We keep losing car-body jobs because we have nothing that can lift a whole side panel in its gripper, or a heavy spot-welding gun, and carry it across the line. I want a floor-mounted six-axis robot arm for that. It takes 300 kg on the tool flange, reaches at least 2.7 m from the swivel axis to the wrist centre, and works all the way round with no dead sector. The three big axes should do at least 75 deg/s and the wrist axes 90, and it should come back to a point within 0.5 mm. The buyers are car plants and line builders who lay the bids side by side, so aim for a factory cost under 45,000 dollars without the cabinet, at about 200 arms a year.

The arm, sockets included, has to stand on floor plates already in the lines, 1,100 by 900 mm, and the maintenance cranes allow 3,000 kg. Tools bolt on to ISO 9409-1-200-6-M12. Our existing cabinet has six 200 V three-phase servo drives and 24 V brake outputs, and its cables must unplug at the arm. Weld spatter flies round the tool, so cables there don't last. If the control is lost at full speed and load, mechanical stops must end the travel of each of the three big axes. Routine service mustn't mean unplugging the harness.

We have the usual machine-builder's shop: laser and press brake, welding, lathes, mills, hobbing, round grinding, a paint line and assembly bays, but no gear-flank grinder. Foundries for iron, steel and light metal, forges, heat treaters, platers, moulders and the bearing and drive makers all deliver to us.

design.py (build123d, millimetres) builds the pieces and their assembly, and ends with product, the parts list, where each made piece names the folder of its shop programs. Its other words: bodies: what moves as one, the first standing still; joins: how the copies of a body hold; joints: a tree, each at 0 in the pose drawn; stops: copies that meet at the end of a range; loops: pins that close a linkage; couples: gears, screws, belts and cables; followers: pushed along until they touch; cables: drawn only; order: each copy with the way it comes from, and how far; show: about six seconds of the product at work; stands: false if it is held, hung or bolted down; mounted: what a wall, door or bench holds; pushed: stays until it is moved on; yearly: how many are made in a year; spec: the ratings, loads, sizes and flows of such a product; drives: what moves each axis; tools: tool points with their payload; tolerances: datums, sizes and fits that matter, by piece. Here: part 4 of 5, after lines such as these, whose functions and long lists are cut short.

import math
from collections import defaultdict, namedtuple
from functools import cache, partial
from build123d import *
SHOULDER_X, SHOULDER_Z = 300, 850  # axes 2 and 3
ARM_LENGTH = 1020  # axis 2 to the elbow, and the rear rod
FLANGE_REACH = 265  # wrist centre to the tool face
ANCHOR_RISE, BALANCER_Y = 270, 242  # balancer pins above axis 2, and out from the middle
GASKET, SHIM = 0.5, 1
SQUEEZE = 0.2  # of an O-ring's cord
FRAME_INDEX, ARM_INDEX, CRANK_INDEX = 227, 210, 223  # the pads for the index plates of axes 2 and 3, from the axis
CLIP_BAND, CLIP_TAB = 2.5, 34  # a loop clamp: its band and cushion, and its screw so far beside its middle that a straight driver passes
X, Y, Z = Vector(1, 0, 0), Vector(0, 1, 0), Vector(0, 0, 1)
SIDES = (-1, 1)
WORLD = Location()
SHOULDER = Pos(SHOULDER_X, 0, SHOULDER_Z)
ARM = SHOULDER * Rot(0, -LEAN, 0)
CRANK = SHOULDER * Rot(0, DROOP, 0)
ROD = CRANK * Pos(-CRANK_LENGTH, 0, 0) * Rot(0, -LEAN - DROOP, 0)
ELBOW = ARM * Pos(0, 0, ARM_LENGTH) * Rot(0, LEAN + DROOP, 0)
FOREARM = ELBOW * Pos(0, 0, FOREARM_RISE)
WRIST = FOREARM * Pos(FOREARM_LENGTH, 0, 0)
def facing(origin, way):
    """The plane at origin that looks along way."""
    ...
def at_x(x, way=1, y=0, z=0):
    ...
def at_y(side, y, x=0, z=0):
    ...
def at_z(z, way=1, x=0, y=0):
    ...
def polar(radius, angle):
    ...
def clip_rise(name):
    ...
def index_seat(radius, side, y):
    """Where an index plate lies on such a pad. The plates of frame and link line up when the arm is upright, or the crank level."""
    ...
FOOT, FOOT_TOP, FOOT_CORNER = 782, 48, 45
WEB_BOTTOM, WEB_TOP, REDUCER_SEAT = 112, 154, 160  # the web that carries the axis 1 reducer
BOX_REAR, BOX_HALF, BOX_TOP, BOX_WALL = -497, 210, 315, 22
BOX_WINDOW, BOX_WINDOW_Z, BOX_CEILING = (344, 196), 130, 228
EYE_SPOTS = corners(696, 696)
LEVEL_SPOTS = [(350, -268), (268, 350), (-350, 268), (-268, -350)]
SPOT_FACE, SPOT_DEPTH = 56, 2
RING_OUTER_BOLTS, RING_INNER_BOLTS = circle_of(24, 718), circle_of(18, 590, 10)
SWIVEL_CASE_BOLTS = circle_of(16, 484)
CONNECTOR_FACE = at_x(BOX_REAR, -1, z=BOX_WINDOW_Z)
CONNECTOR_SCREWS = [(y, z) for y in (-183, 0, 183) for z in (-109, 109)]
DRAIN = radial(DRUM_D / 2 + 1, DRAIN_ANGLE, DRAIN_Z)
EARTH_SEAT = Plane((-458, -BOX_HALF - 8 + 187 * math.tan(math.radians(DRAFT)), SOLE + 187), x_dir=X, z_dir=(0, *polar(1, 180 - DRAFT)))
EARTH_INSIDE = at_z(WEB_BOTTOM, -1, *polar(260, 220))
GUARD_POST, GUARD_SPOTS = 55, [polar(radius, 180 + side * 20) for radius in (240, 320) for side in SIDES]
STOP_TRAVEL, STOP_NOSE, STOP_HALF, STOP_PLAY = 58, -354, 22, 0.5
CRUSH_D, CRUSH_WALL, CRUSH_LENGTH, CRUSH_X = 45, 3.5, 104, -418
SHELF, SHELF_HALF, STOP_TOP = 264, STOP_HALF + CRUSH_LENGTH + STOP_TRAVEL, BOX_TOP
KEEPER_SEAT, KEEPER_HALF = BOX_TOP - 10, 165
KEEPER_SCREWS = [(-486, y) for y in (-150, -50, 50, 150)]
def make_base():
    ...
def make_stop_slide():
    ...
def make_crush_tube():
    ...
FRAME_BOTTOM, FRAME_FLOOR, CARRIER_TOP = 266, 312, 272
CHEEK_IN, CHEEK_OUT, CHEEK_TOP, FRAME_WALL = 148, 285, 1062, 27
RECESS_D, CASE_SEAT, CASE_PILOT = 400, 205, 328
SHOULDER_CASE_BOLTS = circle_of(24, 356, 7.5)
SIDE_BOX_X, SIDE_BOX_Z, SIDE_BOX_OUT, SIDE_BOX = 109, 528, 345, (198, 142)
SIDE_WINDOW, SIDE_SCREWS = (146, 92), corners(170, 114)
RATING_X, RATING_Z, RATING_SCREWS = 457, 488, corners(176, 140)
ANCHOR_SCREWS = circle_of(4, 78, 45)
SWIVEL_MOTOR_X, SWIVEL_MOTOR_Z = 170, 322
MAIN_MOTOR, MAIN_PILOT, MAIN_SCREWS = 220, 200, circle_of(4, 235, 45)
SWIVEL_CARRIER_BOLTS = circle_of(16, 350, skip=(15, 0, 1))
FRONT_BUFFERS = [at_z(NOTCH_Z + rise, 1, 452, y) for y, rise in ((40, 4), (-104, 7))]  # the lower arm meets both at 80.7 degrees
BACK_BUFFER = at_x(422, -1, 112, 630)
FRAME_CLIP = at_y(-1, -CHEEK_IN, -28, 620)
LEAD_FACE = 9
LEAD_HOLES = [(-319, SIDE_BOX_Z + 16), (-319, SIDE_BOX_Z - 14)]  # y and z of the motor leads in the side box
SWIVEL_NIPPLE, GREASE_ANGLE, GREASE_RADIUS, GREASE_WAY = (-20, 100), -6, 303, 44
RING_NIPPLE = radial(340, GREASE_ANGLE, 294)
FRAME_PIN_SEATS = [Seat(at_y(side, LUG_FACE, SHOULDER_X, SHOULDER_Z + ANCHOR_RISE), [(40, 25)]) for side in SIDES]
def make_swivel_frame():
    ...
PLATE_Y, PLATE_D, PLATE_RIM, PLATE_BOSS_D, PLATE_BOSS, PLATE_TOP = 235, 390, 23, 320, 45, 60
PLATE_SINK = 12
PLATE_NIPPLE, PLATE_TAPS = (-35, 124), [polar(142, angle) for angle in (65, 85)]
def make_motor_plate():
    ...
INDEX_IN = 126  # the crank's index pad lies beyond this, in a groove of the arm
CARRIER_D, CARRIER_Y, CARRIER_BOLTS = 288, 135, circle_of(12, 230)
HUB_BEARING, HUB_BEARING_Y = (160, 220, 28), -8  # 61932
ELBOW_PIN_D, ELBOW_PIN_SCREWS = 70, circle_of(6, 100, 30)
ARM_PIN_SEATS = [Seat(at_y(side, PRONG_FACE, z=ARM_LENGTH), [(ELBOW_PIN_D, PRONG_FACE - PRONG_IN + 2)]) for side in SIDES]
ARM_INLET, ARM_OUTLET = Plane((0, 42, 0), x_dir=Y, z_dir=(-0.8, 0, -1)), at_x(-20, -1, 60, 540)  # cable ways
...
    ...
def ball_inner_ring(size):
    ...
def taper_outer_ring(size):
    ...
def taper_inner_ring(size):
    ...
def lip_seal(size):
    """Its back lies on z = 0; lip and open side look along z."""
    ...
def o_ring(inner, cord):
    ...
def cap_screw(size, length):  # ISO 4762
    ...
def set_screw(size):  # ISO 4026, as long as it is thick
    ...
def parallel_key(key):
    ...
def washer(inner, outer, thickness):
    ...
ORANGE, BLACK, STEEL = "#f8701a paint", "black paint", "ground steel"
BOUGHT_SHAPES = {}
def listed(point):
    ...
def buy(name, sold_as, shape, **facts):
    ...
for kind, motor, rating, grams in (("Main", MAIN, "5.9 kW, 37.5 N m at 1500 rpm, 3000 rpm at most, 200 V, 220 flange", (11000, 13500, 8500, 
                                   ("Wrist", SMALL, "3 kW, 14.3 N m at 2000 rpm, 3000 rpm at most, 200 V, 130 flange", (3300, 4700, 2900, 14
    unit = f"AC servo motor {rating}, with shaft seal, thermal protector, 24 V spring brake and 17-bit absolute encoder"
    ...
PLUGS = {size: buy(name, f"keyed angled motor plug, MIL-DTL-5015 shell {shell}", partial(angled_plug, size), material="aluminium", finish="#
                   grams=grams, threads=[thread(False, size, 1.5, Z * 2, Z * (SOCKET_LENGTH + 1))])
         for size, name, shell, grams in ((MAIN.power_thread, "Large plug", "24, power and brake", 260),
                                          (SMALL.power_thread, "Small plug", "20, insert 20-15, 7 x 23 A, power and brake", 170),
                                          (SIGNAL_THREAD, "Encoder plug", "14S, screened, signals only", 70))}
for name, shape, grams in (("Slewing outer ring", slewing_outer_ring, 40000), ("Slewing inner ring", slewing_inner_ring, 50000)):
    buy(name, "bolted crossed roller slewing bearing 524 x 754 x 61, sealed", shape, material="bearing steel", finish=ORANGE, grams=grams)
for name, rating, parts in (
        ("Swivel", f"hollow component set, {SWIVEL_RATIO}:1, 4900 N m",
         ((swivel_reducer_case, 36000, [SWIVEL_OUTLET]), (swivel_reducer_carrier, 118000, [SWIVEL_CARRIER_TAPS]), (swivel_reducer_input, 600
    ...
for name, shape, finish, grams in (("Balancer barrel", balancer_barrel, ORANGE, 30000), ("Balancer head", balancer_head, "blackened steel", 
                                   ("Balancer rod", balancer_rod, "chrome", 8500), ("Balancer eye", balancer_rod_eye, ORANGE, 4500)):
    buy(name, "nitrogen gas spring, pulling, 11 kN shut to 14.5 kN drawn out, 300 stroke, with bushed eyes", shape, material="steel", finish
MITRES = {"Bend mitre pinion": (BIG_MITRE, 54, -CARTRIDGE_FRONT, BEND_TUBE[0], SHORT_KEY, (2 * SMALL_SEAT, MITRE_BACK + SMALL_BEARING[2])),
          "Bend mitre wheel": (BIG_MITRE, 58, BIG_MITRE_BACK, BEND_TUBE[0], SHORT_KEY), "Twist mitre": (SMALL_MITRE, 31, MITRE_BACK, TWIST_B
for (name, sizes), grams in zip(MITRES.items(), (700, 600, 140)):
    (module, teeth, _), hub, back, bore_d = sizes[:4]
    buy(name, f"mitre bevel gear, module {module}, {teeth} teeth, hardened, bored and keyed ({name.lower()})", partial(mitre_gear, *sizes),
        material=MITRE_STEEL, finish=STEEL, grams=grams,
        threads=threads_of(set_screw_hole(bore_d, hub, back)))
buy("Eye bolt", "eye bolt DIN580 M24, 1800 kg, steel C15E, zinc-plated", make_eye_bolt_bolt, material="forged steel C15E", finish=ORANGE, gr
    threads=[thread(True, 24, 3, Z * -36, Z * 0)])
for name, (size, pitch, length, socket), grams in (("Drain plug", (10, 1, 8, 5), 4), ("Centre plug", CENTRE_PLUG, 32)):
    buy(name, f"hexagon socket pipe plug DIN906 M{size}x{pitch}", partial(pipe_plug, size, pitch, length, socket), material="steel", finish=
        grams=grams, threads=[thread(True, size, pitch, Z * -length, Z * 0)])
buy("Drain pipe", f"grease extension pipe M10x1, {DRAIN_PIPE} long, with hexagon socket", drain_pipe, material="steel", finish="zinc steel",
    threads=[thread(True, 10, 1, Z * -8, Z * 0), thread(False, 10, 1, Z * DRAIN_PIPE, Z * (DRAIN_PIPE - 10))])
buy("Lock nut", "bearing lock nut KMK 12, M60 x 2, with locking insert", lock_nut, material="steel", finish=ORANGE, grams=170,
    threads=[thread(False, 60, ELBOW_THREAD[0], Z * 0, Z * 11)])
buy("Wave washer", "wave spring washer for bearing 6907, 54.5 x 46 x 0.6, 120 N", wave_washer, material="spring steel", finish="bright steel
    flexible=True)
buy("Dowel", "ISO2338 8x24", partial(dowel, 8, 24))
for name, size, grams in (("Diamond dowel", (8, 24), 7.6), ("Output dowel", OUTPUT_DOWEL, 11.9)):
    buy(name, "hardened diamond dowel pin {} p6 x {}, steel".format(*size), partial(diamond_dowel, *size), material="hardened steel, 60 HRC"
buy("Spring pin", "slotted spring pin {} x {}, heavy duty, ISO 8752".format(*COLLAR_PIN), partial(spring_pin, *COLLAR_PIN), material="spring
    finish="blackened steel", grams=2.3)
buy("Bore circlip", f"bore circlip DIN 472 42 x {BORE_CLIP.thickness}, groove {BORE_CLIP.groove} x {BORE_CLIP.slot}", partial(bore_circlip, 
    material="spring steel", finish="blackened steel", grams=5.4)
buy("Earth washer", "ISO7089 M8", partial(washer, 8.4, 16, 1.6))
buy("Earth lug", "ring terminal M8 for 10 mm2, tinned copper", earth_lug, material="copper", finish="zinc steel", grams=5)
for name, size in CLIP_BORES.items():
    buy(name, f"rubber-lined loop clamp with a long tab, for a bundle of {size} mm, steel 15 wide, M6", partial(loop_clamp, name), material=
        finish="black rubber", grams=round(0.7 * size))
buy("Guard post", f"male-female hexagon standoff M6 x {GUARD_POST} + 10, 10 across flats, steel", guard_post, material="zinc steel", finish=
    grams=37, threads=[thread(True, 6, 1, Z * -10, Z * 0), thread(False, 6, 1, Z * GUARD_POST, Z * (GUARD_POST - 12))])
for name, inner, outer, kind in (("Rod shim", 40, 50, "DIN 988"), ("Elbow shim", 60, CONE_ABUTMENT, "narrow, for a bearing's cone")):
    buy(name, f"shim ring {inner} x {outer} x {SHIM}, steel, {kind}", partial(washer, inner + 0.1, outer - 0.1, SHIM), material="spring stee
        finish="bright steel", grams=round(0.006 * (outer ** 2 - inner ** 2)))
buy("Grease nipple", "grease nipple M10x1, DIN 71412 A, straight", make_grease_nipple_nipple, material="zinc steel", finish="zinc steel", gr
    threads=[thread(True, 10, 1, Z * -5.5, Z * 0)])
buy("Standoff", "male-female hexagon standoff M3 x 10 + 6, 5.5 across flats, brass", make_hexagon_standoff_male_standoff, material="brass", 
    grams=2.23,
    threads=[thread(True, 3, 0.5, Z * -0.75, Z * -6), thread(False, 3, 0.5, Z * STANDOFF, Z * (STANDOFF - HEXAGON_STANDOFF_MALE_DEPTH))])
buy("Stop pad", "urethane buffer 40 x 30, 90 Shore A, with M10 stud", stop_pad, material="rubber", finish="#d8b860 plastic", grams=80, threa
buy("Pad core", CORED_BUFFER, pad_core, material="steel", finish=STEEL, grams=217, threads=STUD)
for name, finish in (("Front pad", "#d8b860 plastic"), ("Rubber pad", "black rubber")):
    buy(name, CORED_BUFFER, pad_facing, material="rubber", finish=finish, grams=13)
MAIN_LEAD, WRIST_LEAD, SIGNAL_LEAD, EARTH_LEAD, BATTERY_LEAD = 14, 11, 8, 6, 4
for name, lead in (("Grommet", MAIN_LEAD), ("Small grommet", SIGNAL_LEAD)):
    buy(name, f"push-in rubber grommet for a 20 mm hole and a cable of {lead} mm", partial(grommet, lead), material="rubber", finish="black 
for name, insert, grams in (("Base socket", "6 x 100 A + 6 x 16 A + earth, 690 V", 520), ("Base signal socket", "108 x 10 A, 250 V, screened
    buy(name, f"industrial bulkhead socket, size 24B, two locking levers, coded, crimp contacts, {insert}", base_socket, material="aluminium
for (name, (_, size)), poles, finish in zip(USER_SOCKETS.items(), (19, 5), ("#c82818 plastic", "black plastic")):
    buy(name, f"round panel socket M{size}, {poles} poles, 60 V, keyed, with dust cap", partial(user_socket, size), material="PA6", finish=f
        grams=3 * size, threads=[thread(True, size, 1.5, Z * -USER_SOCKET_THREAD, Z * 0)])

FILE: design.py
for name, inner, cord in (("Tube", 85, 3), ("Cover", 230, 2), ("Carrier", CARRIER_RING, 3), ("Plate", CASE_PILOT - 5, 2.5), ("Main motor", MAIN_PILOT - 5, 2.5),
                          ("Wrist motor", WRIST_PILOT - 5, 2.5), ("Port", *PORT_RING), ("Steady", *STEADY_RING), ("Roll carrier", *ROLL_FACE_RING),
                          ("Roll case", BODY_SPIGOT - 5, 2.5), ("Cartridge", CARTRIDGE_D - 4, 2.5), ("Trunnion", SLEEVE_D - 4, 2.5),
                          ("Bend carrier", *BEND_FACE_RING), ("Bend case", 196, 2.5), ("Twist case", *TWIST_FACE_RING)):
    buy(f"{name} O-ring", f"ORING {inner}x{cord}", partial(o_ring, inner, cord))

# ---------------------------------------------------------------- copies, bodies and the order of assembly
PLACES, BODIES, JOINS, ORDER, MESH = defaultdict(list), defaultdict(list), [], [], {}


def place_of(frame, plane, turn=0):
    return frame * plane.location * Rot(0, 0, turn)


def axis_of(place, way=Z):
    return (place * Pos(way)).position - place.position


def one(name, body, place):
    PLACES[name].append(place)
    BODIES[body].append(f"{name}-{len(PLACES[name])}")
    return BODIES[body][-1]


def put(steps, copies, way=None, travel=0):
    steps.append({"put": list(copies), **({"from": listed(way), "travel": travel} if way else {})})
    return copies


def fit(steps, name, body, place, travel=0, way=Z):
    """One copy, which comes along way in its own coordinates."""
    return put(steps, [one(name, body, place)], axis_of(place, way) if travel else None, travel)[0]


def fit_unit(steps, parts, place, travel=0, way=Z):
    """The parts (name, body, turn) of a bought unit."""
    return put(steps, [one(name, body, place * Rot(0, 0, sum(turn))) for name, body, *turn in parts], axis_of(place, way) if travel else None, travel)


def fit_group(steps, name, group, way, travel):
    steps.append({"group": name, "steps": group})
    put(steps, [f"@{name}"], way, travel)


def fasten(steps, size, length, body, place, spots=((0, 0),), height=0, painted=False, aside=None):
    """Cap screws whose heads bear at that height over the place; aside gives the way that each is brought to its hole, where it can't come straight."""
    name = buy(f"{'Painted screw' if painted else 'Screw'} M{size}x{length}", f"ISO4762 M{size}x{length}", partial(cap_screw, size, length),
               finish=ORANGE if painted else "blackened steel")
    screws = [one(name, body, place * Pos(*spot, height)) for spot in spots]
    if aside:
        steps += [{"put": [screw], "path": [listed(axis_of(place) * (length + 2)), listed(axis_of(place, aside(*spot)))]} for screw, spot in zip(screws, spots)]
    else:
        put(steps, screws, axis_of(place), length + 2)


def outward(x, y):
    return Vector(x, y).normalized() * 120


def press(*copies):
    JOINS.append([*copies, "press"])


def fit_bearing(steps, code, size, place, outer_body, inner_body, travel, way=Z):
    taper = 30000 < code < 40000
    kind = f"taper roller bearing {code}" if taper else f"sealed deep groove ball bearing {code}-2RS C3"
    rings = ((taper_outer_ring, 1.3), (taper_inner_ring, 2.6)) if taper else ((ball_outer_ring, 1.7), (ball_inner_ring, 2.2))
    bulk = (size[1] ** 2 - size[0] ** 2) * size[2] / 1000
    names = [buy(f"Bearing {code} {ring} ring", f"{kind}, {size[0]} x {size[1]} x {size[2]}", partial(shape, size), material="bearing steel 100Cr6",
                 finish=STEEL, grams=round(share * bulk)) for ring, (shape, share) in zip(("outer", "inner"), rings)]
    return fit_unit(steps, zip(names, (outer_body, inner_body)), place, travel, way)


def fit_plug(steps, body, place, sunk=1):
    fit(steps, "Drain plug", body, place * Pos(0, 0, -sunk), 15)


def fit_ring(steps, name, body, place, groove, travel, way=Z):
    """An O-ring, rolled on into a spigot's groove."""
    fit(steps, f"{name} O-ring", body, place * Pos(0, 0, sum(groove[:2]) / 2), travel, way)


def fit_face_ring(steps, name, ring, body, face):
    """An O-ring, stuck with grease in the groove of a face that looks along -z."""
    fit(steps, f"{name} O-ring", body, face * Pos(0, 0, (1 - SQUEEZE) * ring[1] / 2), 40, -Z)


def fit_clip(steps, body, place, travel=30, length=10, name="Loop clamp"):
    fit(steps, name, body, place, travel)
    fasten(steps, 6, length, body, place, [(CLIP_TAB, 0)], 2)


def fit_seal(steps, size, body, place, housing, travel, way=Z):
    name = buy(f"Shaft seal {size[0]}x{size[1]}", f"rotary shaft seal {size[0]} x {size[1]} x {size[2]}, type A, nbr", partial(lip_seal, size),
               material="rubber NBR", finish="black rubber", grams=size[1] // 2)
    press(fit(steps, name, body, place, travel, way), housing)


def fit_key(steps, key, body, shaft_place, shaft, middle):
    name = buy(f"Key {key.width}x{key.length}", f"parallel key DIN6885 A {key.width} x {key.height} x {key.length}, steel C45", partial(parallel_key, key),
               material="steel C45", finish="bright steel")
    return fit(steps, name, body, shaft_place * key_place(shaft, key, middle).location, 12)


def fit_end_screw(steps, size, length, body, place, travel):
    """A thick washer and its screw, on the end of a shaft."""
    inner, outer, thickness = {6: (6.4, 25, 4), 10: (10.5, 30, 5), 16: (17, 45, 7)}[size]
    name = buy(f"Washer M{size}", f"hardened shaft end washer M{size}, {outer} x {thickness}", partial(washer, inner, outer, thickness),
               material="steel C45", finish="blackened steel")
    fit(steps, name, body, place, travel)
    fasten(steps, size, length, body, place, height=thickness)


def fit_mitre(steps, name, body, place, shaft, end_screw=False):
    """A mitre gear, pressed on over its key and locked by a set screw, or by a screw in the shaft's end."""
    size, hub, back, bore_d = MITRES[name][:4]
    gear, hole = fit(steps, name, body, place, back - 10, -Z), set_screw_hole(bore_d, hub, back)
    press(gear, shaft)
    if end_screw:
        fit_end_screw(steps, 6, 16, body, place_of(place, at_z(mitre_front(size)[1], -1)), 10)
        return gear
    screw = buy(f"Set screw M{hole.tap}", f"ISO4026 M{hole.tap}x{hole.tap}", partial(set_screw, hole.tap), finish="blackened steel")
    fit(steps, screw, body, place_of(place, hole.plane.offset((bore_d - hub) / 2 + hole.tap)), 12)
    return gear


def meshed(turn, teeth, toward, mate):
    """How far to turn a spur gear that lies at the angle toward from another, so that their teeth mesh."""
    return toward + 180 + 180 / mate + (toward - turn) * teeth / mate


OUTLETS = {}
SWIVEL_PLUG_PATHS = [[[0, 18, 0], [-40, 0, 68], [0, 260, 0]], [[0, 18, 0], [-100, 0, 0], [0, -60, 0], [0, 0, 700]]]  # through the far side box, and from above

def fit_motor(steps, axis, kind, body, place, turn, plug_turns, travel, pinion_seat=0):
    """A servo motor with its O-ring, key and plugs, and with a pinion if that has a seat; turn is its rotor's."""
    motor, rotor, group, riser = {"Main": MAIN, "Wrist": SMALL}[kind], f"{axis} rotor", [], RISER_LENGTH * (axis == "twist")
    parts = fit_unit(group, [(f"{kind} motor", body), (f"{kind} motor stator", body), (f"{kind} motor rotor", rotor, turn), (f"{kind} motor brake", body),
                             (f"{kind} motor encoder", body)], place)
    shaft = place * Rot(0, 0, turn)
    fit_key(group, motor.key, rotor, shaft, motor.shaft, motor.key_at)
    if riser:
        fit(group, f"{kind} motor O-ring", body, place * Pos(0, 0, 6), 70)
        fit(group, "Motor riser", body, place * Pos(0, 0, riser) * Rot(180, 0, 0), 70, -Z)
    fit(steps, f"{kind} motor O-ring", body, place * Pos(0, 0, riser + 6), 20, -Z)
    if pinion_seat:
        supported = []
        MESH[axis + " pinion"] = fit(supported, f"{axis.title()} pinion", rotor, shaft)
        if motor is SMALL:
            code, size, start, run, way = (6009, RISER_BEARING, RISER_JOURNAL, 95, -Z) if riser else (61908, PINION_BEARING, PINION_JOURNAL, 20, Z)
            press(fit_bearing(supported, code, size, shaft * Pos(0, 0, start), body, rotor, run, way)[1], MESH[axis + " pinion"])
        fit_group(group, f"{axis} pinion", supported, axis_of(place), 100)
        fit_end_screw(group, motor.end_screw, 40 if motor is MAIN else 25, rotor, shaft * Pos(0, 0, pinion_seat), 100)
    plugs = [place * foot.location * Rot(0, 0, angle) for (foot, _), angle in zip(motor_sockets(motor), plug_turns)]
    OUTLETS[axis] = [(body, spot * Pos(plug_outlet(size))) for spot, (_, size) in zip(plugs, motor_sockets(motor))]
    late = axis == "swivel"
    for spot, (_, size) in [] if late else zip(plugs, motor_sockets(motor)):
        fit(group, PLUGS[size], body, spot, 20)
    fit_group(steps, f"{axis} motor", group, axis_of(place, -Z), travel)
    fasten(steps, motor.screw, motor.flange + riser + (15 if motor is MAIN else 17 if riser else 12), body, place * Rot(180, 0, 0), motor.screws, motor.flange)
    for (spot, (_, size)), path in zip(zip(plugs, motor_sockets(motor)), SWIVEL_PLUG_PATHS) if late else []:
        steps.append({"put": [one(PLUGS[size], body, spot)], "path": path})
    MESH[axis + " motor"], MESH[axis + " rotor place"] = parts[1:3], place


def fit_pivot_bearing(group, code, size, seal, place, eye, eye_body, pin_body, seal_at):
    """A taper roller bearing and its seal in an eye; gives its inner ring. This lip looks outward: it keeps dirt out, and lets old grease pass."""
    outer, inner = fit_bearing(group, code, size, place, eye_body, pin_body, 45)
    press(outer, eye)
    fit_seal(group, seal, eye_body, place * Pos(0, 0, seal_at), eye, 15)
    return inner


def assemble_swivel():
    fit(ORDER, "Base", "base", WORLD)
    put(ORDER, [one("Eye bolt", "base", Pos(x, y, FOOT_TOP - SPOT_DEPTH) * Rot(0, 0, math.degrees(math.atan2(y, x)))) for x, y in EYE_SPOTS], Z, 40)
    fasten(ORDER, 20, 55, "base", WORLD, LEVEL_SPOTS, 55.5)
    MESH["swivel"] = fit_unit(ORDER, [("Swivel reducer case", "base"), ("Swivel reducer carrier", "frame"), ("Swivel reducer input", "centre gear")],
                              WORLD, 260)
    fasten(ORDER, 12, 50, "base", WORLD, SWIVEL_CASE_BOLTS, 190)
    MESH["centre gear"] = fit(ORDER, "Centre gear", "centre gear", Pos(0, 0, CENTRE_GEAR_Z), 90)
    fasten(ORDER, 8, 35, "centre gear", WORLD, CENTRE_SCREWS, CENTRE_GEAR_Z + CENTRE_TEETH.end - 9)
    fit_unit(ORDER, [("Slewing outer ring", "base"), ("Slewing inner ring", "frame")], WORLD, 130)
    fasten(ORDER, 12, 65, "base", WORLD, RING_OUTER_BOLTS, RING_TOP, True)
    group = []
    slide = fit(group, "Stop slide", "stop slide", WORLD)
    for side in SIDES:
        tube = fit(group, "Crush tube", "stop slide", at_y(side, STOP_HALF, CRUSH_X, (SHELF + STOP_TOP) / 2).location, 30)
        JOINS.append([tube, slide, "weld"])  # a 3 mm fillet
    fit_group(ORDER, "stop", group, Z, 80)
    fit(ORDER, "Stop keeper", "base", Pos(0, 0, KEEPER_SEAT), 20)
    fasten(ORDER, 6, 16, "base", WORLD, KEEPER_SCREWS, KEEPER_SEAT + STOP_KEEPER.thickness, True)
    fit(ORDER, "Carrier O-ring", "frame", Pos(0, 0, CARRIER_TOP - 1.2), 20)
    fit(ORDER, "Swivel frame", "frame", WORLD, 100)
    fasten(ORDER, 12, 75, "frame", at_z(212, -1).location, RING_INNER_BOLTS)
    fasten(ORDER, 16, 220, "frame", at_z(CARRIER_BOTTOM, -1).location, SWIVEL_CARRIER_BOLTS)  # with sealant, as all screws that pass a grease room
    fit(ORDER, "Drain pipe", "base", SWIVEL_OUTLET.plane.location, 140)
    fit_plug(ORDER, "base", DRAIN.location)
    group = []
    fit(group, "Cable tube", "frame", WORLD)
    for start, end, _ in TUBE_GROOVES[::-1]:
        fit(group, "Tube O-ring", "frame", Pos(0, 0, (start + end) / 2), 325 - start)
    fit_group(ORDER, "cable tube", group, -Z, 330)
    fasten(ORDER, 6, 20, "frame", at_z(CARRIER_BOTTOM - 10, -1).location, TUBE_SCREWS)
    fit(ORDER, "Grease nipple", "frame", Pos(*SWIVEL_NIPPLE, FRAME_FLOOR), 20)
    place = Plane((SWIVEL_MOTOR_X, 0, SWIVEL_MOTOR_Z), x_dir=-X, z_dir=-Z).location
    fit_motor(ORDER, "swivel", "Main", "frame", place, 180 / SWIVEL_TEETH.teeth, (0, 0), 980, SWIVEL_TEETH.end)
    fit(ORDER, "Grease nipple", "frame", RING_NIPPLE.location, 20)
    for name, plane in zip(("Front pad", "Rubber pad"), FRONT_BUFFERS):
        fit_unit(ORDER, [("Pad core", "frame"), (name, "frame")], plane.location, 35)
    fit(ORDER, "Stop pad", "frame", BACK_BUFFER.location, 35)
    fit_clip(ORDER, "frame", FRAME_CLIP.location)


def assemble_shoulder():
    group = []
    arm = fit(group, "Lower arm", "lower arm", ARM)
    for plane in FOLD_BUFFERS:
        fit(group, "Stop pad", "lower arm", place_of(ARM, plane), 35)
    fit_clip(group, "lower arm", place_of(ARM, HUB_CLIP), 125)
    fit_clip(group, "lower arm", place_of(ARM, ARM_CLIP))
    press(fit_bearing(group, 61932, HUB_BEARING, place_of(ARM, at_y(-1, -HUB_BEARING_Y)), "crank", "lower arm", 150)[1], arm)
    fit(group, "Crank", "crank", CRANK, 320, -Y)
    for link, frame, (row, _) in (("lower arm", ARM, ARM_DRAIN_HOLES), ("crank", CRANK, CRANK_DRAIN_HOLES)):
        fit_plug(group, link, place_of(frame, row.plane), 2)
    fit_group(ORDER, "lower arm and crank", group, Z, 620)
    for side, axis, link, frame, drain in ((1, "shoulder", "lower arm", ARM, ARM_DRAIN), (-1, "elbow", "crank", CRANK, CRANK_DRAIN)):
        group, place, carrier = [], place_of(SHOULDER, at_y(side, CARRIER_Y)), place_of(frame, at_y(side, CARRIER_Y), drain - SHOULDER_OUTLET)
        MESH[axis] = put(group, [one("Shoulder reducer case", "frame", place), one("Shoulder reducer carrier", link, carrier),
                                 one("Shoulder reducer input", f"{axis} rotor", place)])
        fit_face_ring(group, "Port", PORT_RING, link, carrier * Pos(*polar(HUB_OUTLET, SHOULDER_OUTLET)))
        fit_group(ORDER, f"{axis} reducer", group, Y * side, 260)
        fasten(ORDER, 16, 140, link, carrier, CARRIER_BOLTS, SHOULDER_LENGTH)
        place = place_of(SHOULDER, at_y(side, PLATE_Y), 90 + 90 * side)
        fit(ORDER, "Plate O-ring", "frame", place * Pos(0, 0, 8), 60)
        cover = fit(ORDER, "Motor plate", "frame", place, 160)
        fasten(ORDER, 12, 65, "frame", place, SHOULDER_CASE_BOLTS, PLATE_RIM - PLATE_SINK, True)
        fit_seal(ORDER, (60, 80, 8), "frame", place_of(place, at_z(PLATE_TOP - 14, -1)), cover, 30, -Z)  # its lip looks at the grease
        fit(ORDER, "Grease nipple", "frame", place * Pos(*PLATE_NIPPLE, PLATE_BOSS), 20)
        fit_motor(ORDER, axis, "Main", "frame", place * Pos(0, 0, PLATE_TOP) * Rot(180, 0, 0), 90 + 90 * side, (90 - 90 * side,) * 2, 180)


def assemble_parallelogram():
    group = []
    housing = fit(group, "Elbow housing", "upper arm", ELBOW)
    for side in SIDES:
        fit_pivot_bearing(group, 32012, ELBOW_BEARING, (ELBOW_PIN_D, ELBOW_BEARING[1], 10), place_of(ELBOW, at_y(side, ELBOW_SHOULDER)), housing, "upper arm",
                          "lower arm", LUG_HALF - 11 - ELBOW_SHOULDER)
        for name, start in (("Elbow shim", -ELBOW_CONE), ("Elbow spacer", 0)) if side < 0 else ():
            fit(group, name, "lower arm", place_of(ELBOW, at_y(1, start)), 170)
    fit(group, "Grease nipple", "upper arm", place_of(ELBOW, ELBOW_NIPPLE), 20)
    fit_clip(group, "upper arm", place_of(ELBOW, TAIL_CLIP))
    fit_group(ORDER, "elbow", group, Z, 200)
    prongs = [place_of(ARM, seat.plane) for seat in ARM_PIN_SEATS]
    for place in prongs:
        fit(ORDER, "Elbow bush", "lower arm", place, 80)
    fit(ORDER, "Elbow pin", "lower arm", place_of(ARM, at_y(1, 0, z=ARM_LENGTH)), 450)
    for place in prongs:
        fit(ORDER, "Lock nut", "lower arm", place * Pos(0, 0, ELBOW_FLANGE), 120)
    for place in prongs:
        fasten(ORDER, 10, 35, "lower arm", place, ELBOW_PIN_SCREWS, ELBOW_FLANGE, True)
    group = []
    rod = fit(group, "Rear rod", "rod", ROD)
    cones = {body: [fit_pivot_bearing(group, 30208, ROD_BEARING, (ROD_PIN_D, ROD_BEARING[1], 8), place_of(ROD, at_y(side, ROD_SHOULDER, z=z)), rod, "rod", body,
                                      ROD_EYE_HALF - 9 - ROD_SHOULDER) for side in SIDES] for z, body in ((0, "crank"), (ARM_LENGTH, "upper arm"))}
    for row in ROD_PORTS:
        fit(group, "Grease nipple", "rod", place_of(ROD, row.plane), 20)
    fit_group(ORDER, "rod", group, axis_of(ROD), 1600)
    for frame, body, seats in ((CRANK, "crank", CRANK_PIN_SEATS), (ELBOW, "upper arm", HOUSING_PIN_SEATS)):
        for seat, cone in zip(seats, cones[body]):
            group, place = [], place_of(frame, seat.plane)
            stub = fit(group, "Rod pin", body, place)
            fit(group, "Rod shim", body, place * Pos(0, 0, ROD_PIN_SHOULDER - SHIM), 30, -Z)
            fit_group(ORDER, stub.lower(), group, axis_of(place), 100)
            press(stub, cone)
            fasten(ORDER, 6, 16, body, place, ROD_PIN_SCREWS, 4, True)
    for plane in CRANK_PADS:
        fit(ORDER, "Stop pad", "crank", place_of(CRANK, plane), 35)
    fit(ORDER, "Counterweight", "crank", CRANK, 360, -X)
    fasten(ORDER, 20, 70, "crank", place_of(CRANK, at_x(CRANK_END + CRANK_FLANGE)), WEIGHT_BOLTS, painted=True, aside=lambda y, z: Y * 220)


ALONG = place_of(FOREARM, at_x(0))  # z along axis 4


def fit_shaft_gear(axis, *bearings):
    """A gear of the nested stack with its bearings, each (code, size, start, the body round it, the end that it is pressed on from)."""
    group = []
    gear = MESH[axis + " gear"] = fit(group, f"{axis.title()} gear", f"{axis} shaft", ALONG)
    for code, size, start, outside, way in bearings:
        press(fit_bearing(group, code, size, ALONG * Pos(0, 0, start), outside, f"{axis} shaft", 50, way)[1], gear)
    fit_group(ORDER, f"{axis} gear", group, axis_of(ALONG, -Z), 100)


def assemble_gear_case():
    """The rear keys and gears go on the two inner shafts in the open, before the case is shut and the motors are in."""
    fit_long_key(ORDER, "bend", 0)
    fit_shaft_gear("bend", (6911, BEND_BEARING, SHAFT_TEETH["roll"].start, "roll shaft", Z))
    fit_long_key(ORDER, "twist", 0)
    fit_shaft_gear("twist", (6907, TWIST_BEARING, SHAFT_TEETH["bend"].start, "bend shaft", Z), (6907, TWIST_BEARING, TWIST_END, "upper arm", -Z))
    for name, spot in zip(("Dowel", "Diamond dowel"), DOWEL_SPOTS):
        press(fit(ORDER, name, "upper arm", ALONG * Pos(*spot, HOUSING_REAR + 12) * Rot(180, 0, 0), 30), "Elbow housing-1")
    fit(ORDER, "Case gasket", "upper arm", ALONG * Pos(0, 0, CASE_JOINT), 110, -Z)
    group = []
    fit(group, "Gear case", "upper arm", FOREARM)
    fit(group, "Wave washer", "upper arm", ALONG * Pos(0, 0, TWIST_END - WAVE_WASHER[3]), 110)
    fit_plug(group, "upper arm", place_of(FOREARM, CASE_DRAIN), 3)
    fit_group(ORDER, "gear case", group, axis_of(ALONG, -Z), 130)
    for face, length, spots in ((EAR_FACE, 35, EAR_SCREWS), (CASE_REAR, 130, [KEEL_SCREW])):
        fasten(ORDER, 10, length, "upper arm", place_of(FOREARM, at_x(face, -1)), [(y, -z) for y, z in spots], painted=True)
    fit(ORDER, "Grease nipple", "upper arm", place_of(FOREARM, CASE_NIPPLE), 20)
    group, place = [], place_of(FOREARM, at_x(CASE_REAR - USER_PLATE.thickness))
    fit(group, "User plate", "upper arm", place)
    for name, (spot, _) in USER_SOCKETS.items():
        fit(group, name, "upper arm", place * Pos(*spot, USER_PLATE.thickness), 30)
    fit_group(ORDER, "user plate", group, axis_of(place, -Z), 80)
    fasten(ORDER, 6, 12, "upper arm", place * Rot(180, 0, 0), [(y, -z) for y, z in USER_SCREWS], painted=True)
    for axis, angle in MOTOR_ANGLE.items():
        roll = 180 if axis == "twist" else 0
        place = ALONG * Pos(*MOTOR_SPOT[axis], MOTOR_FACE[axis]) * Rot(0, 0, roll)
        fit_motor(ORDER, axis, "Wrist", "upper arm", place, meshed(0, SHAFT_TEETH[axis].teeth, angle, PINION_TEETH[axis].teeth) - roll, (90, 90), 300,
                  PINION_FLOOR)


def fit_long_key(steps, axis, end):
    shaft = LONG_SHAFTS[axis]
    key, middle = shaft.keys[end]
    return fit_key(steps, key, f"{axis} shaft", ALONG, shaft.outside, middle)


def assemble_forearm():
    fit_seal(ORDER, ROLL_SEAL, "upper arm", place_of(ALONG, at_z(HOUSING_REAR + 28, -1)), "Elbow housing-1", 40)  # its lip looks at the gears
    fit_shaft_gear("roll", (6915, ROLL_BEARING, HOUSING_REAR, "upper arm", Z))
    fit(ORDER, "Forearm", "upper arm", FOREARM, 60, X)
    fasten(ORDER, 16, 50, "upper arm", ALONG, ROOT_BOLTS, ROOT_END, True, outward)
    fasten(ORDER, 10, 12, "upper arm", place_of(FOREARM, BELLY), BELLY_SCREWS, painted=True)
    group = []
    fit(group, "Roll shaft", "roll shaft", ALONG)
    for end in (0, 1):
        fit_long_key(group, "roll", end)
    fit_group(ORDER, "roll shaft", group, axis_of(ALONG), 1450)
    group, reducer, place = [], [], ALONG * Pos(0, 0, ROLL_REDUCER_X)
    collar = fit(group, "Roll collar", "upper arm", ALONG)
    MESH["roll"] = fit_unit(reducer, [("Roll reducer case", "wrist"), ("Roll reducer carrier", "upper arm"), ("Roll reducer input", "roll shaft")], place)
    fit_face_ring(reducer, "Roll carrier", ROLL_FACE_RING, "upper arm", place)
    fit_face_ring(reducer, "Port", PORT_RING, "wrist", place_of(place, at_z(ROLL_LENGTH, -1, *polar(BODY_PCD / 2, ROLL_DRAIN))))
    fit(reducer, "Roll case O-ring", "wrist", place * Pos(0, 0, ROLL_LENGTH - 6), 20)
    fit_group(group, "roll reducer", reducer, axis_of(ALONG), 120)
    fit_seal(group, COLLAR_SEAL, "upper arm", ALONG * Pos(0, 0, ROLL_REDUCER_X - 27), collar, 40, -Z)
    fasten(group, 12, 50, "upper arm", place_of(FOREARM, at_x(COLLAR_BACK, -1)), ROLL_CARRIER_BOLTS)
    fit(group, "Grease nipple", "upper arm", place_of(ALONG, COLLAR_INLET.plane), 20)
    fit_group(ORDER, "collar", group, axis_of(ALONG), 110)
    fasten(ORDER, 8, 80, "upper arm", ALONG, COLLAR_BOLTS, COLLAR_LEDGE, True)


NECK, ACROSS = place_of(WRIST, at_x(0)), place_of(WRIST, at_y(1, 0))  # z along axis 4 and along axis 5
MITRE_PLACE = place_of(WRIST, at_x(0, -1))
CROSS_TURN = 180 / SMALL_MITRE[1]
IDLER_ANGLE = math.degrees(math.atan2(-IDLER_SPOT[1], IDLER_SPOT[0]))
IDLER_TURN = meshed(CROSS_TURN, WRIST_GEAR_TEETH, IDLER_ANGLE, IDLER_TEETH)
SECOND_TURN = meshed(IDLER_TURN, IDLER_TEETH, -IDLER_ANGLE, WRIST_GEAR_TEETH)


def fit_steady(steps, middle, bar):
    """A steady sleeve between its two bearings, all slid on from the twist shaft's rear end."""
    sleeve, place, travel = [], ALONG * Pos(0, 0, middle), middle + 150
    fit(sleeve, "Steady sleeve", "bend shaft", place)
    for groove, way in zip(STEADY_GROOVES, (Z, -Z)):
        fit_ring(sleeve, "Steady", "bend shaft", place, groove, 15, way)
    for start in (STEADY_SHOULDER, -STEADY_HALF):
        JOINS.append([fit_bearing(steps, 61704, STEADY_BEARING, place * Pos(0, 0, start), "bend shaft", "twist shaft", travel, -Z)[1], bar, "glue"])
        if start > 0:
            fit_group(steps, f"steady {middle}", sleeve, axis_of(ALONG, -Z), travel)


def neck_group():
    """The two inner shafts with their mitre gears, in the cartridge."""
    group, cartridge, inner_shaft, length = [], [], [], LONG_SHAFTS["bend"].end - LONG_SHAFTS["bend"].start
    tube = fit(group, "Bend shaft", "bend shaft", ALONG)
    fit_long_key(group, "bend", 1)
    MESH["bend mitre"] = fit_mitre(group, "Bend mitre pinion", "bend shaft", MITRE_PLACE, tube)
    _, front_inner = fit_bearing(group, 6008, NECK_BEARING, NECK * Pos(0, 0, CARTRIDGE_FRONT - NECK_BEARING[2]), "wrist", "bend shaft", length, -Z)
    fit(cartridge, "Neck cartridge", "wrist", NECK)
    fit_ring(cartridge, "Cartridge", "wrist", NECK, CARTRIDGE_GROOVE, 150)
    fit_group(group, "cartridge", cartridge, axis_of(NECK, -Z), length)
    _, rear_inner = fit_bearing(group, 6008, NECK_BEARING, NECK * Pos(0, 0, CARTRIDGE_REAR), "wrist", "bend shaft", length, -Z)
    bar = fit(inner_shaft, "Twist shaft", "twist shaft", ALONG)
    fit(inner_shaft, "Shaft collar", "twist shaft", ALONG, 1850, -Z)
    press(fit(inner_shaft, "Spring pin", "twist shaft", place_of(ALONG, COLLAR_PIN_HOLE.plane.offset(-(SHAFT_COLLAR_D + COLLAR_PIN[1]) / 2)), 30), bar)
    inner = fit_bearing(inner_shaft, 6004, SMALL_BEARING, MITRE_PLACE * Pos(0, 0, MITRE_BACK), "bend shaft", "twist shaft", 45, -Z)[1]
    fit_long_key(inner_shaft, "twist", 1)
    for middle in STEADY_AT[::-1]:
        fit_steady(inner_shaft, middle, bar)
    fit_group(group, "twist shaft", inner_shaft, axis_of(ALONG), 1850)
    clip = fit(group, "Bore circlip", "bend shaft", MITRE_PLACE * Pos(0, 0, MITRE_BACK - BORE_CLIP.thickness), 30, -Z)
    JOINS.append([clip, MESH["bend mitre"], "snap"])
    MESH["twist mitre"] = fit_mitre(group, "Twist mitre", "twist shaft", MITRE_PLACE, bar, end_screw=True)
    for pair in ((front_inner, tube), (rear_inner, tube), (inner, bar)):
        press(*pair)
    return group


def cross_group(body, holder, holder_body, place, turn):
    """A cross shaft in its sleeve, with its mitre gear."""
    group, shaft_place = [], place * Rot(0, 0, turn)
    shaft = fit(group, "Cross shaft", body, shaft_place)
    press(fit_bearing(group, 6004, SMALL_BEARING, place * Pos(0, 0, MITRE_BACK), holder_body, body, 45, -Z)[1], shaft)
    fit_key(group, SMALL_KEY, body, shaft_place, TWIST_BAR, CROSS_KEYS[0])
    MESH[body + " mitre"] = fit_mitre(group, "Twist mitre", body, shaft_place, shaft)
    fit(group, holder, holder_body, place, 80)
    press(fit_bearing(group, 6004, SMALL_BEARING, place * Pos(0, 0, CROSS_COLLAR[1]), holder_body, body, 40)[1], shaft)
    return group


def fit_wrist_gear(body, shaft_place):
    """The spur gear goes on when its shaft's sleeve is home, so that the ram bears on the sleeve's flange and on no balls."""
    fit_key(ORDER, SMALL_KEY, body, shaft_place, TWIST_BAR, CROSS_KEYS[1])
    MESH[body + " gear"] = fit(ORDER, "Wrist gear", body, shaft_place, 35)
    fit_end_screw(ORDER, 6, 16, body, shaft_place * Pos(0, 0, WRIST_TEETH.end), 15)

def assemble_wrist():
    """The body is bolted on while its flange is still free for a straight driver; the rest is built on to it."""
    group = []
    fit(group, "Wrist body", "wrist", WRIST)
    fit_group(group, "neck", neck_group(), axis_of(NECK, -Z), 260)
    fasten(group, 6, 20, "wrist", place_of(WRIST, at_x(CARTRIDGE_REAR, -1)), CARTRIDGE_SCREWS)
    for row in (*BODY_PORTS, BODY_DRAIN_HOLES[0]):
        fit_plug(group, "wrist", place_of(WRIST, row.plane), 2)
    fit_group(ORDER, "wrist body", group, axis_of(NECK), 1700)
    fasten(ORDER, 8, 40, "wrist", NECK, BODY_BOLTS, BODY_FLANGE, True, outward)
    housing = fit(ORDER, "Tilt housing", "tilt", WRIST, 230, X)

    group, place, turn = [], place_of(WRIST, at_y(-1, HEAD_HALF)), 180 / BIG_MITRE[1]
    for spot in BEND_DOWELS:
        press(fit(ORDER, "Output dowel", "wrist", place * Pos(*spot, -OUTPUT_DOWEL[1] / 2) * Rot(0, 0, math.degrees(math.atan2(spot[1], spot[0]))), 90), "Wrist body-1")
    MESH["bend"] = fit_unit(group, [("Bend reducer case", "tilt"), ("Bend reducer carrier", "wrist"), ("Bend reducer input", "bend input", turn)], place)
    fit_face_ring(group, "Bend carrier", BEND_FACE_RING, "wrist", place)
    fit_ring(group, "Bend case", "tilt", place, BEND_CASE_GROOVE, 60, -Z)
    fit_key(group, SHORT_KEY, "bend input", place * Rot(0, 0, turn), BEND_TUBE[0], BIG_MITRE_BACK - HEAD_HALF - 12)
    MESH["bend wheel"] = fit_mitre(group, "Bend mitre wheel", "bend input", place_of(WRIST, at_y(-1, 0), turn), MESH["bend"][2])
    fit_group(ORDER, "bend reducer", group, -Y, 110)
    fasten(ORDER, 10, 55, "wrist", place, BEND_CARRIER_BOLTS, BEND_LENGTH - BEND_SINK)
    fasten(ORDER, 8, 30, "tilt", place, BEND_CASE_BOLTS, BEND_LENGTH)
    group, place = [], place_of(WRIST, at_y(-1, 0))
    fit(group, "Wrist cover", "tilt", place)
    fit_ring(group, "Cover", "tilt", place, COVER_GROOVE, 10, -Z)
    fit_group(ORDER, "wrist cover", group, -Y, 30)
    fasten(ORDER, 8, 20, "tilt", place, COVER_SCREWS, COVER_TOP - 3, True)

    group = cross_group("cross shaft", "Trunnion", "wrist", ACROSS, CROSS_TURN)
    fit_ring(group, "Trunnion", "wrist", ACROSS, TRUNNION_GROOVE, 50, -Z)
    fit_group(ORDER, "trunnion", group, Y, 115)
    fasten(ORDER, 6, 35, "wrist", ACROSS, TRUNNION_SCREWS, SLEEVE_TOP - 7)
    fit_seal(ORDER, TRUNNION_SEAL, "tilt", ACROSS * Pos(0, 0, TILT_IN + 1), housing, 65)
    press(fit_bearing(ORDER, 6820, TRUNNION_BEARING, ACROSS * Pos(0, 0, TRUNNION_SHOULDER), "tilt", "wrist", 55)[1], "Trunnion-1")
    place = place_of(WRIST, at_y(1, 0, SECOND_X))
    fit_group(ORDER, "second shaft", cross_group("second shaft", "Bearing sleeve", "tilt", place, SECOND_TURN), Y, 115)
    press("Bearing sleeve-1", housing)
    fit_wrist_gear("cross shaft", ACROSS * Rot(0, 0, CROSS_TURN))
    fit_wrist_gear("second shaft", place * Rot(0, 0, SECOND_TURN))
    group, place = [], place_of(WRIST, at_y(1, 0, *IDLER_SPOT))
    MESH["idler"] = fit(group, "Idler", "idler", place * Rot(0, 0, IDLER_TURN))
    press(fit_bearing(group, 6203, IDLER_BEARING, place * Pos(0, 0, IDLER_SEAT), "idler", "tilt", 20)[0], MESH["idler"])
    fit(ORDER, "Idler post", "tilt", place, 45)
    fit_group(ORDER, "idler", group, Y, 40)
    fit_end_screw(ORDER, 6, 35, "tilt", place * Pos(0, 0, IDLER_SEAT + IDLER_BEARING[2]), 25)
    fit(ORDER, "Cover gasket", "tilt", ACROSS * Pos(0, 0, CHEEK_FACE), 20)
    place = ACROSS * Pos(0, 0, CHEEK_FACE + GASKET)
    fit(ORDER, "Gear cover", "tilt", place, 20)
    fasten(ORDER, 5, 16, "tilt", place, COVER_PLATE.holes[0][1], GEAR_COVER, True)
    fit(ORDER, "Grease nipple", "tilt", place * Pos(*COVER_NIPPLE, GEAR_COVER), 20)
    fit_plug(ORDER, "tilt", place * Pos(*COVER_DRAIN, GEAR_COVER), -2)

    group, place, turn = [], NECK * Pos(0, 0, NOSE_FACE), CROSS_TURN - SECOND_TURN
    MESH["twist"] = fit_unit(group, [("Twist reducer case", "tilt"), ("Twist reducer carrier", "flange"), ("Twist reducer input", "twist input", turn)], place)
    fit_face_ring(group, "Twist case", TWIST_FACE_RING, "tilt", place)
    fit_key(group, SMALL_KEY, "twist input", place * Rot(0, 0, turn), TWIST_BAR, TWIST_APEX + CROSS_KEYS[0])
    MESH["twist wheel"] = fit_mitre(group, "Twist mitre", "twist input", NECK * Pos(0, 0, SECOND_X) * Rot(0, 0, turn), MESH["twist"][2])
    fit(group, "Centre plug", "flange", place_of(place, TWIST_CENTRE_PORT.plane.offset(-1)), 15)  # with sealant
    fit_group(ORDER, "twist reducer", group, axis_of(NECK), 45)
    fasten(ORDER, 6, 25, "tilt", place, TWIST_CASE_BOLTS, TWIST_FLANGE, True)
    group = []
    flange = fit(group, "Tool flange", "flange", NECK)
    for spot in TOOL_DOWELS:  # pressed in while the flange lies on its face; their heads slide into the carrier, so that no ram loads its bearings
        press(fit(group, "Output dowel", "flange", place_of(NECK, at_z(TOOL_SEAT + OUTPUT_DOWEL[1] / 2, -1, *spot)), 20), flange)
    fit_group(ORDER, "tool flange", group, axis_of(NECK), 20)
    fasten(ORDER, 10, 35, "flange", NECK, TOOL_SCREWS, FLANGE_REACH - TOOL_RECESS - 11)
    for row in TILT_PORTS:
        fit_plug(ORDER, "tilt", place_of(WRIST, row.plane))


BALANCER_FOOT, BALANCER_HEAD = Vector(SHOULDER_X, 0, SHOULDER_Z + ANCHOR_RISE), ELBOW.position
BALANCER_WAY, BALANCER_SPAN = (BALANCER_FOOT - BALANCER_HEAD).normalized(), (BALANCER_FOOT - BALANCER_HEAD).length
BALANCER_NAMES = {-1: "near", 1: "far"}


def assemble_balancers():
    for side, seat in zip(SIDES, FRAME_PIN_SEATS):
        fit(ORDER, "Balancer pin", "frame", seat.plane.location, 200)
        fasten(ORDER, 10, 30, "frame", seat.plane.location, ANCHOR_SCREWS, 7.5)
        name, across = BALANCER_NAMES[side], Y.cross(BALANCER_WAY)
        head, foot = (Plane(end + Y * side * BALANCER_Y, x_dir=across, z_dir=BALANCER_WAY * way).location
                      for end, way in ((BALANCER_HEAD, 1), (BALANCER_FOOT, -1)))
        put(ORDER, [one("Balancer barrel", f"{name} barrel", head), one("Balancer head", f"{name} barrel", head),
                    one("Balancer rod", f"{name} piston", foot), one("Balancer eye", f"{name} piston", foot)], Y * side, 150)
        for end, body, cap in ((BALANCER_HEAD, "lower arm", "Eye cap"), (BALANCER_FOOT, "frame", "Pin cap")):
            place = facing(end + Y * side * EYE_OUT, Y * side).location
            fit(ORDER, cap, body, place, 20)
            fasten(ORDER, 10, 25, body, place, height=5.5, painted=True)


EARTH_LUG = EARTH_INSIDE.location * Rot(0, 0, -133)
HATCH_SEAT = at_x(BOX_REAR - CONNECTOR_PLATE.thickness, -1, z=BOX_WINDOW_Z + BOARD_RISE)


def assemble_fittings():
    for side in SIDES:
        place = at_y(side, SIDE_BOX_OUT, SIDE_BOX_X, SIDE_BOX_Z).location
        for name, (y, z) in zip(("Grommet", "Small grommet"), LEAD_HOLES):
            press(fit(ORDER, name, "frame", at_x(LEAD_FACE, -1, side * y, z).location, 30), "Swivel frame-1")
        fit(ORDER, "Side plate", "frame", place, 20)
        fasten(ORDER, 6, 12, "frame", place, SIDE_SCREWS, SIDE_PLATE.thickness)
    for side, link, body, frame, radius in ((-1, "Crank-1", "crank", CRANK, CRANK_INDEX), (1, "Lower arm-1", "lower arm", ARM, ARM_INDEX)):
        for holder, holder_body, place in (("Swivel frame-1", "frame", place_of(SHOULDER, index_seat(FRAME_INDEX, side, CHEEK_IN + 10))),
                                           (link, body, place_of(frame, index_seat(radius, side, INDEX_IN + 8)))):
            JOINS.append([fit(ORDER, "Index plate", holder_body, place, 30), holder, "glue"])  # bonded on when the robot is calibrated
    place = at_x(RATING_X, z=RATING_Z).location
    fit(ORDER, "Rating plate", "frame", place, 20)
    fasten(ORDER, 5, 10, "frame", place, RATING_SCREWS, RATING_PLATE.thickness)
    group, place = [], CONNECTOR_FACE.location
    fit(group, "Connector plate", "base", place)
    for name, (y, z) in zip(["Base socket"] * 3 + ["Base signal socket"], SOCKET_SPOTS):
        socket = place * Pos(y, -z, CONNECTOR_PLATE.thickness)
        fit(group, name, "base", socket, 30)
        fasten(group, 4, 8, "base", socket, SOCKET_SCREWS, 4)
    fit_group(ORDER, "connector plate", group, -X, 60)
    fasten(ORDER, 6, 12, "base", place, CONNECTOR_SCREWS, CONNECTOR_PLATE.thickness)
    group, place, inside = [], HATCH_SEAT.location, HATCH_SEAT.location * Rot(180, 0, 0)
    fit(group, "Battery hatch", "base", place)
    put(group, [one("Standoff", "base", inside * Pos(*spot)) for spot in BOARD_SCREWS], X, 12)
    fit(group, "Battery board", "base", inside * Pos(0, 0, STANDOFF), 20)
    fasten(group, 3, 6, "base", inside, BOARD_SCREWS, STANDOFF + BOARD[2])
    fit_group(ORDER, "battery hatch", group, -X, 60)
    fasten(ORDER, 4, 8, "base", place, HATCH_SCREWS, BATTERY_HATCH.thickness)
    for name, place, thickness in (("Earth washer", EARTH_SEAT.location, 1.6), ("Earth lug", EARTH_LUG, 1)):  # on bare metal
        fit(ORDER, name, "base", place, 20)
        fasten(ORDER, 8, 12, "base", place, height=thickness)
    put(ORDER, [one("Guard post", "base", at_z(WEB_BOTTOM, -1, *spot).location) for spot in GUARD_SPOTS], -Z, 20)
    under = at_z(GUARD_TOP - CABLE_GUARD.thickness, -1)
    fit(ORDER, "Cable guard", "base", Pos(under.origin), 60, -Z)
    fasten(ORDER, 6, 12, "base", under.location, GUARD_SPOTS)
    for name, (x, y) in GUARD_CLIPS.items():
        fit_clip(ORDER, "base", Plane((x, y, under.origin.Z), x_dir=Y * y, z_dir=-Z).location, 60, 8, name)


assemble_swivel()
assemble_shoulder()
assemble_parallelogram()
assemble_forearm()
assemble_wrist()
assemble_gear_case()
assemble_balancers()
assemble_fittings()


def copies(name, shape=None):
    shape = shape or BOUGHT_SHAPES[name]()
    return [place * shape for place in PLACES[name]]


# ---------------------------------------------------------------- harness: only the leads at the motors are seen
# All leads are robot cable, made to bend and twist. They are threaded from the motors down, and their contacts are crimped on at the base.
BEND_RATIO_MIN, BUNDLE_BEND = 3.3, 46  # a lead's bends, by its diameter; those of the wrist bundle's middle line
SPREAD = 1.6  # how far a closed bundle opens where its leads part
SOCKET_BACK = BOX_REAR - CONNECTOR_PLATE.thickness + SOCKET_DEPTH
BATTERY_PLUG = (0, -20)  # on the board
CABLES = []


def lay(diameter, corners):
    """A cable through corners (body, point) or (body, point, radius), each of them rounded."""
    bodies, points, radii = zip(*((body, Vector(point), max([BEND_RATIO_MIN * diameter, *radius])) for body, point, *radius in corners))
    ways = [(b - a).normalized() for a, b in zip(points, points[1:])]
    through = [(bodies[0], points[0], ways[0])]
    for body, point, radius, before, after in zip(bodies[1:], points[1:], radii[1:], ways, ways[1:]):
        run = max(radius * math.tan(math.radians(before.get_angle(after)) / 2), 3)
        through += [(body, point - before * run, before), (body, point + after * run, after)]
    through.append((bodies[-1], points[-1], ways[-1]))
    CABLES.append({"d": diameter, "finish": "black rubber", "through": [[body, listed(point), listed(way)] for body, point, way in through]})


def on(body, *points, frame=WORLD):
    return [(body, (frame * Pos(*point)).position) for point in points]


def into(outlet, run):
    """The last two corners of a lead that goes straight into a plug."""
    body, place = outlet
    return on(body, (run, 0, 0), (0, 0, 0), frame=place)


def lanes(turn, *spots):
    """The middles of the leads in a closed bundle, each from its radius and angle."""
    return [Vector(*polar(radius, turn + angle)) for radius, angle in spots]


POWER_LANES = lanes(240, (11.4, 0), (11.4, 76), (11.4, -76), (12.9, 137), (12.9, -137), (2.9, 180))
SIGNAL_LANES = lanes(290, (0, 0), *((9.2, 360 * k / 7) for k in range(7)))
WRIST_LANES = lanes(330, (9.6, 35), (1.6, 180), (9.6, -35), *((11.1, angle) for angle in (90, 137, -137, 180, -90)))
POWER_FAN, SIGNAL_FAN, CLIP_RUN = (-332, -4, 24), (-320, 56, 20), (-30, 20)  # where the leads gather; their straight run through a clamp


def from_socket(socket, pin, lane, past, x, y):
    """From a pin of a base socket, by a lane through the power or the signal clamp, past the others at a y and z, into the cable tube at x, y."""
    name, bundle, (fan_x, *fan) = ("Signal clamp", SIGNAL_LANES, SIGNAL_FAN) if socket == SIGNALS else ("Power clamp", POWER_LANES, POWER_FAN)
    (middle, rise), (clip_x, clip_y) = SOCKET_SPOTS[socket], GUARD_CLIPS[name]
    start, gathered = (middle + pin, BOX_WINDOW_Z + rise), Vector(*fan) + bundle[lane] * SPREAD
    held = Vector(clip_y, GUARD_TOP - CABLE_GUARD.thickness - clip_rise(name)) + bundle[lane]
    return on("base", (SOCKET_BACK, *start), (SOCKET_BACK + 26, *start), (fan_x, gathered.X, gathered.Y), *((clip_x + run, held.X, held.Y) for run in CLIP_RUN),
              (x - 75, *past), (x, y, past[1]))


def bundled(corners, beside):
    """One lane of the wrist bundle, which starts upward and keeps its place beside the middle line."""
    ways, lane = [Z] + [(b - a).normalized() for (_, a), (_, b) in zip(corners, corners[1:])], []
    for (body, point), before, after in zip(corners, ways, ways[1:] + ways[-1:]):
        mitre = beside - before * (beside.dot(before + after) / before.dot(before + after))
        lane.append((body, point + mitre, BUNDLE_BEND - beside.dot((after - before * after.dot(before)).normalized()) if after != before else 0))
        beside = mitre - after * mitre.dot(after)
    return lane


def through_clip(body, frame, plane, way, before=50, after=50):
    """The two corners between which the bundle runs straight through a clip."""
    return on(body, *(plane.origin + plane.z_dir * clip_rise("Loop clamp") + way * run for run in (-before, after)), frame=frame)


POWER, SIGNAL, SIGNALS = 0, 1, 3  # a motor's two plugs, and the base's signal socket
for side, axis, power, signal in ((-1, "elbow", (0, 24, 0, (-42, 20)), (-30, 5, (-36, 48))), (1, "shoulder", (1, 24, 1, (38, 12)), (42, 2, (76, 22)))):
    (y, upper), (_, lower) = LEAD_HOLES
    lay(MAIN_LEAD, from_socket(*power, 10, 22 * side)
        + on("frame", (10, 22 * side, 372), (86, 220 * side, 372), (86, 220 * side, upper), (86, -y * side, upper), (-50, -y * side, upper), (-20, 400 * side, 640))
        + into(OUTLETS[axis][POWER], 60))
    lay(SIGNAL_LEAD, from_socket(SIGNALS, *signal, -6, 27 * side)
        + on("frame", (-6, 27 * side, 345), (62, 240 * side, 345), (62, 240 * side, lower), (62, -y * side, lower), (-66, -y * side, lower), (-36, 404 * side, 650),
             (170, 440 * side, 668)) + into(OUTLETS[axis][SIGNAL], 40))
lay(MAIN_LEAD, from_socket(0, -24, 2, (-80, 13), 24, 0) + on("frame", (24, 0, 352), (44, 196, 352)) + into(OUTLETS["swivel"][POWER], 76))
lay(SIGNAL_LEAD, from_socket(SIGNALS, -18, 4, (58, 27), 10, 0) + on("frame", (10, 0, 392), (48, 40, 410), (52, 116, 480)) + into(OUTLETS["swivel"][SIGNAL], 70))

# The wrist bundle is clipped on each side of the shoulder and of the elbow. Between the clips it hangs in loops of 575 and 670,
# where the ends of the ranges take 390 and 610.
BUNDLE_X = -14
BUNDLE = [*on("frame", (BUNDLE_X, 0, 380), (-21, 123, 450)), *through_clip("frame", WORLD, FRAME_CLIP, Z, 60, 75),
          *on("frame", (75, 60, 700), (150, 49, 612)), *through_clip("lower arm", ARM, HUB_CLIP, -ARM_INLET.z_dir, 195, 52),
          *on("lower arm", (50, 60, 260), (40, 60, 440), (-92, 64, 560), frame=ARM), *through_clip("lower arm", ARM, ARM_CLIP, Z, 42, 50),
          *on("lower arm", (-250, 124, 880), (-104, 122, 1070), frame=ARM), *through_clip("upper arm", ELBOW, TAIL_CLIP, -X, 85, 30)]
USER_OUTLETS = [("upper arm", FOREARM * Pos(CASE_REAR - USER_SOCKET_THREAD, *spot) * Rot(0, 0, 180)) for spot, _ in USER_SOCKETS.values()]
WRIST_LEADS = [  # diameter; socket, pin, lane and passing place in the base; the way behind the motors; the plug and the straight run into it
    (WRIST_LEAD, (2, 24, 5, (-28, 28)), [(-430, 136, 76)], OUTLETS["roll"][POWER], 116),
    (WRIST_LEAD, (1, -24, 3, (-14, 37)), [(-488, 142, 62), (-480, 100, 170)], OUTLETS["twist"][POWER], 76),
    (WRIST_LEAD, (2, -24, 4, (-36, 38)), [(-418, 104, 80), (-444, 112, 138), (-428, -99, 138)], OUTLETS["bend"][POWER], 108),
    (SIGNAL_LEAD, (SIGNALS, -42, 6, (-14, 27)), [(-388, 140, 60), (-398, 140, 160)], OUTLETS["roll"][SIGNAL], 34),
    (SIGNAL_LEAD, (SIGNALS, -6, 7, (36, 37)), [(-506, 136, 44), (-506, 100, 190)], OUTLETS["twist"][SIGNAL], 39),
    (SIGNAL_LEAD, (SIGNALS, 30, 3, (80, 47)), [(-414, 112, 56), (-414, 118, 126), (-414, -99, 126)], OUTLETS["bend"][SIGNAL], 37),
    (SIGNAL_LEAD, (SIGNALS, 18, 1, (50, 24)), [(-456, 112, 38), (-456, 112, 126), (-442, -104, 126)], USER_OUTLETS[0], 290),
    (SIGNAL_LEAD, (SIGNALS, 6, 0, (-2, 47)), [(-400, 122, 64), (-398, 116, 126), (-398, -140, 126)], USER_OUTLETS[1], 240)]
for (diameter, start, behind, outlet, run), lane in zip(WRIST_LEADS, WRIST_LANES):
    lay(diameter, from_socket(*start, BUNDLE_X + SPREAD * lane.X, SPREAD * lane.Y) + bundled(BUNDLE, lane) + on("upper arm", *behind, frame=ELBOW)
        + into(outlet, run))

# The battery lead has a plug on the board, and a loop that lets the hatch come out by 300.
SERVICE_X, SERVICE_TOP, BATTERY_PIN = -440, BOX_CEILING - 18, (SOCKET_SPOTS[SIGNALS][0] + 36, BOX_WINDOW_Z + SOCKET_SPOTS[SIGNALS][1] + 12)
BATTERY_END = HATCH_SEAT.origin + Vector(STANDOFF + BOARD[2], *BATTERY_PLUG)
lay(BATTERY_LEAD, on("base", BATTERY_END, (SERVICE_X, BATTERY_END.Y, BATTERY_END.Z), (SERVICE_X, -130, BATTERY_END.Z), (SERVICE_X, -130, SERVICE_TOP),
                     (SERVICE_X, BATTERY_PIN[0], SERVICE_TOP), (SERVICE_X, *BATTERY_PIN), (SOCKET_BACK, *BATTERY_PIN)))
EARTH_PIN = (SOCKET_SPOTS[0][0] - 46, BOX_WINDOW_Z + SOCKET_SPOTS[0][1])
lay(EARTH_LEAD, on("base", (22, 0, 3.5), (50, 0, 3.5), frame=EARTH_LUG)
    + on("base", (-300, -70, 84), (-390, -96, 80), (SERVICE_X, *EARTH_PIN), (SOCKET_BACK, *EARTH_PIN)))


if __name__ == "__main__":
    assembly = Compound(children=[
        *copies("Base", make_base()),  # Base
        *copies("Eye bolt"),  # Eye bolt
        *copies("Screw M20x55"),  # Screw M20x55
        *copies("Swivel reducer case"),  # Swivel reducer case
        *copies("Swivel reducer carrier"),  # Swivel reducer carrier
        *copies("Swivel reducer input"),  # Swivel reducer input
        *copies("Screw M12x50"),  # Screw M12x50
        *copies("Centre gear", make_centre_gear()),  # Centre gear
        *copies("Screw M8x35"),  # Screw M8x35
        *copies("Slewing outer ring"),  # Slewing outer ring
        *copies("Slewing inner ring"),  # Slewing inner ring
        *copies("Painted screw M12x65"),  # Painted screw M12x65
        *copies("Stop slide", make_stop_slide()),  # Stop slide
        *copies("Crush tube", make_crush_tube()),  # Crush tube
        *copies("Stop keeper", make_stop_keeper()),  # Stop keeper
        *copies("Painted screw M6x16"),  # Painted screw M6x16
        *copies("Carrier O-ring"),  # Carrier O-ring
        *copies("Swivel frame", make_swivel_frame()),  # Swivel frame
        *copies("Screw M12x75"),  # Screw M12x75
        *copies("Screw M16x220"),  # Screw M16x220
        *copies("Drain pipe"),  # Drain pipe
        *copies("Drain plug"),  # Drain plug
        *copies("Cable tube", make_cable_tube()),  # Cable tube
        *copies("Tube O-ring"),  # Tube O-ring
        *copies("Screw M6x20"),  # Screw M6x20
        *copies("Grease nipple"),  # Grease nipple
        *copies("Main motor"),  # Main motor
        *copies("Main motor stator"),  # Main motor stator
        *copies("Main motor rotor"),  # Main motor rotor
        *copies("Main motor brake"),  # Main motor brake
        *copies("Main motor encoder"),  # Main motor encoder
        *copies("Key 10x56"),  # Key 10x56
        *copies("Main motor O-ring"),  # Main motor O-ring
        *copies("Swivel pinion", make_swivel_pinion()),  # Swivel pinion
        *copies("Washer M16"),  # Washer M16
        *copies("Screw M16x40"),  # Screw M16x40
        *copies("Screw M12x35"),  # Screw M12x35
        *copies("Large plug"),  # Large plug
        *copies("Encoder plug"),  # Encoder plug
        *copies("Pad core"),  # Pad core
        *copies("Front pad"),  # Front pad
        *copies("Rubber pad"),  # Rubber pad
        *copies("Stop pad"),  # Stop pad
        *copies("Loop clamp"),  # Loop clamp
        *copies("Screw M6x10"),  # Screw M6x10
        *copies("Lower arm", make_lower_arm()),  # Lower arm
        *copies("Bearing 61932 outer ring"),  # Bearing 61932 outer ring
        *copies("Bearing 61932 inner ring"),  # Bearing 61932 inner ring
        *copies("Crank", make_crank()),  # Crank
        *copies("Shoulder reducer case"),  # Shoulder reducer case
        *copies("Shoulder reducer carrier"),  # Shoulder reducer carrier
        *copies("Shoulder reducer input"),  # Shoulder reducer input
        *copies("Port O-ring"),  # Port O-ring
        *copies("Screw M16x140"),  # Screw M16x140
        *copies("Plate O-ring"),  # Plate O-ring
        *copies("Motor plate", make_motor_plate()),  # Motor plate
        *copies("Shaft seal 60x80"),  # Shaft seal 60x80
        *copies("Elbow housing", make_elbow_housing()),  # Elbow housing
        *copies("Bearing 32012 outer ring"),  # Bearing 32012 outer ring
        *copies("Bearing 32012 inner ring"),  # Bearing 32012 inner ring
        *copies("Shaft seal 70x95"),  # Shaft seal 70x95
        *copies("Elbow shim"),  # Elbow shim
        *copies("Elbow spacer", make_elbow_spacer()),  # Elbow spacer
        *copies("Elbow bush", make_elbow_bush()),  # Elbow bush
        *copies("Elbow pin", make_elbow_pin()),  # Elbow pin
        *copies("Lock nut"),  # Lock nut
        *copies("Painted screw M10x35"),  # Painted screw M10x35
        *copies("Rear rod", make_rear_rod()),  # Rear rod
        *copies("Bearing 30208 outer ring"),  # Bearing 30208 outer ring
        *copies("Bearing 30208 inner ring"),  # Bearing 30208 inner ring
        *copies("Shaft seal 50x80"),  # Shaft seal 50x80
        *copies("Rod pin", make_rod_pin()),  # Rod pin
        *copies("Rod shim"),  # Rod shim
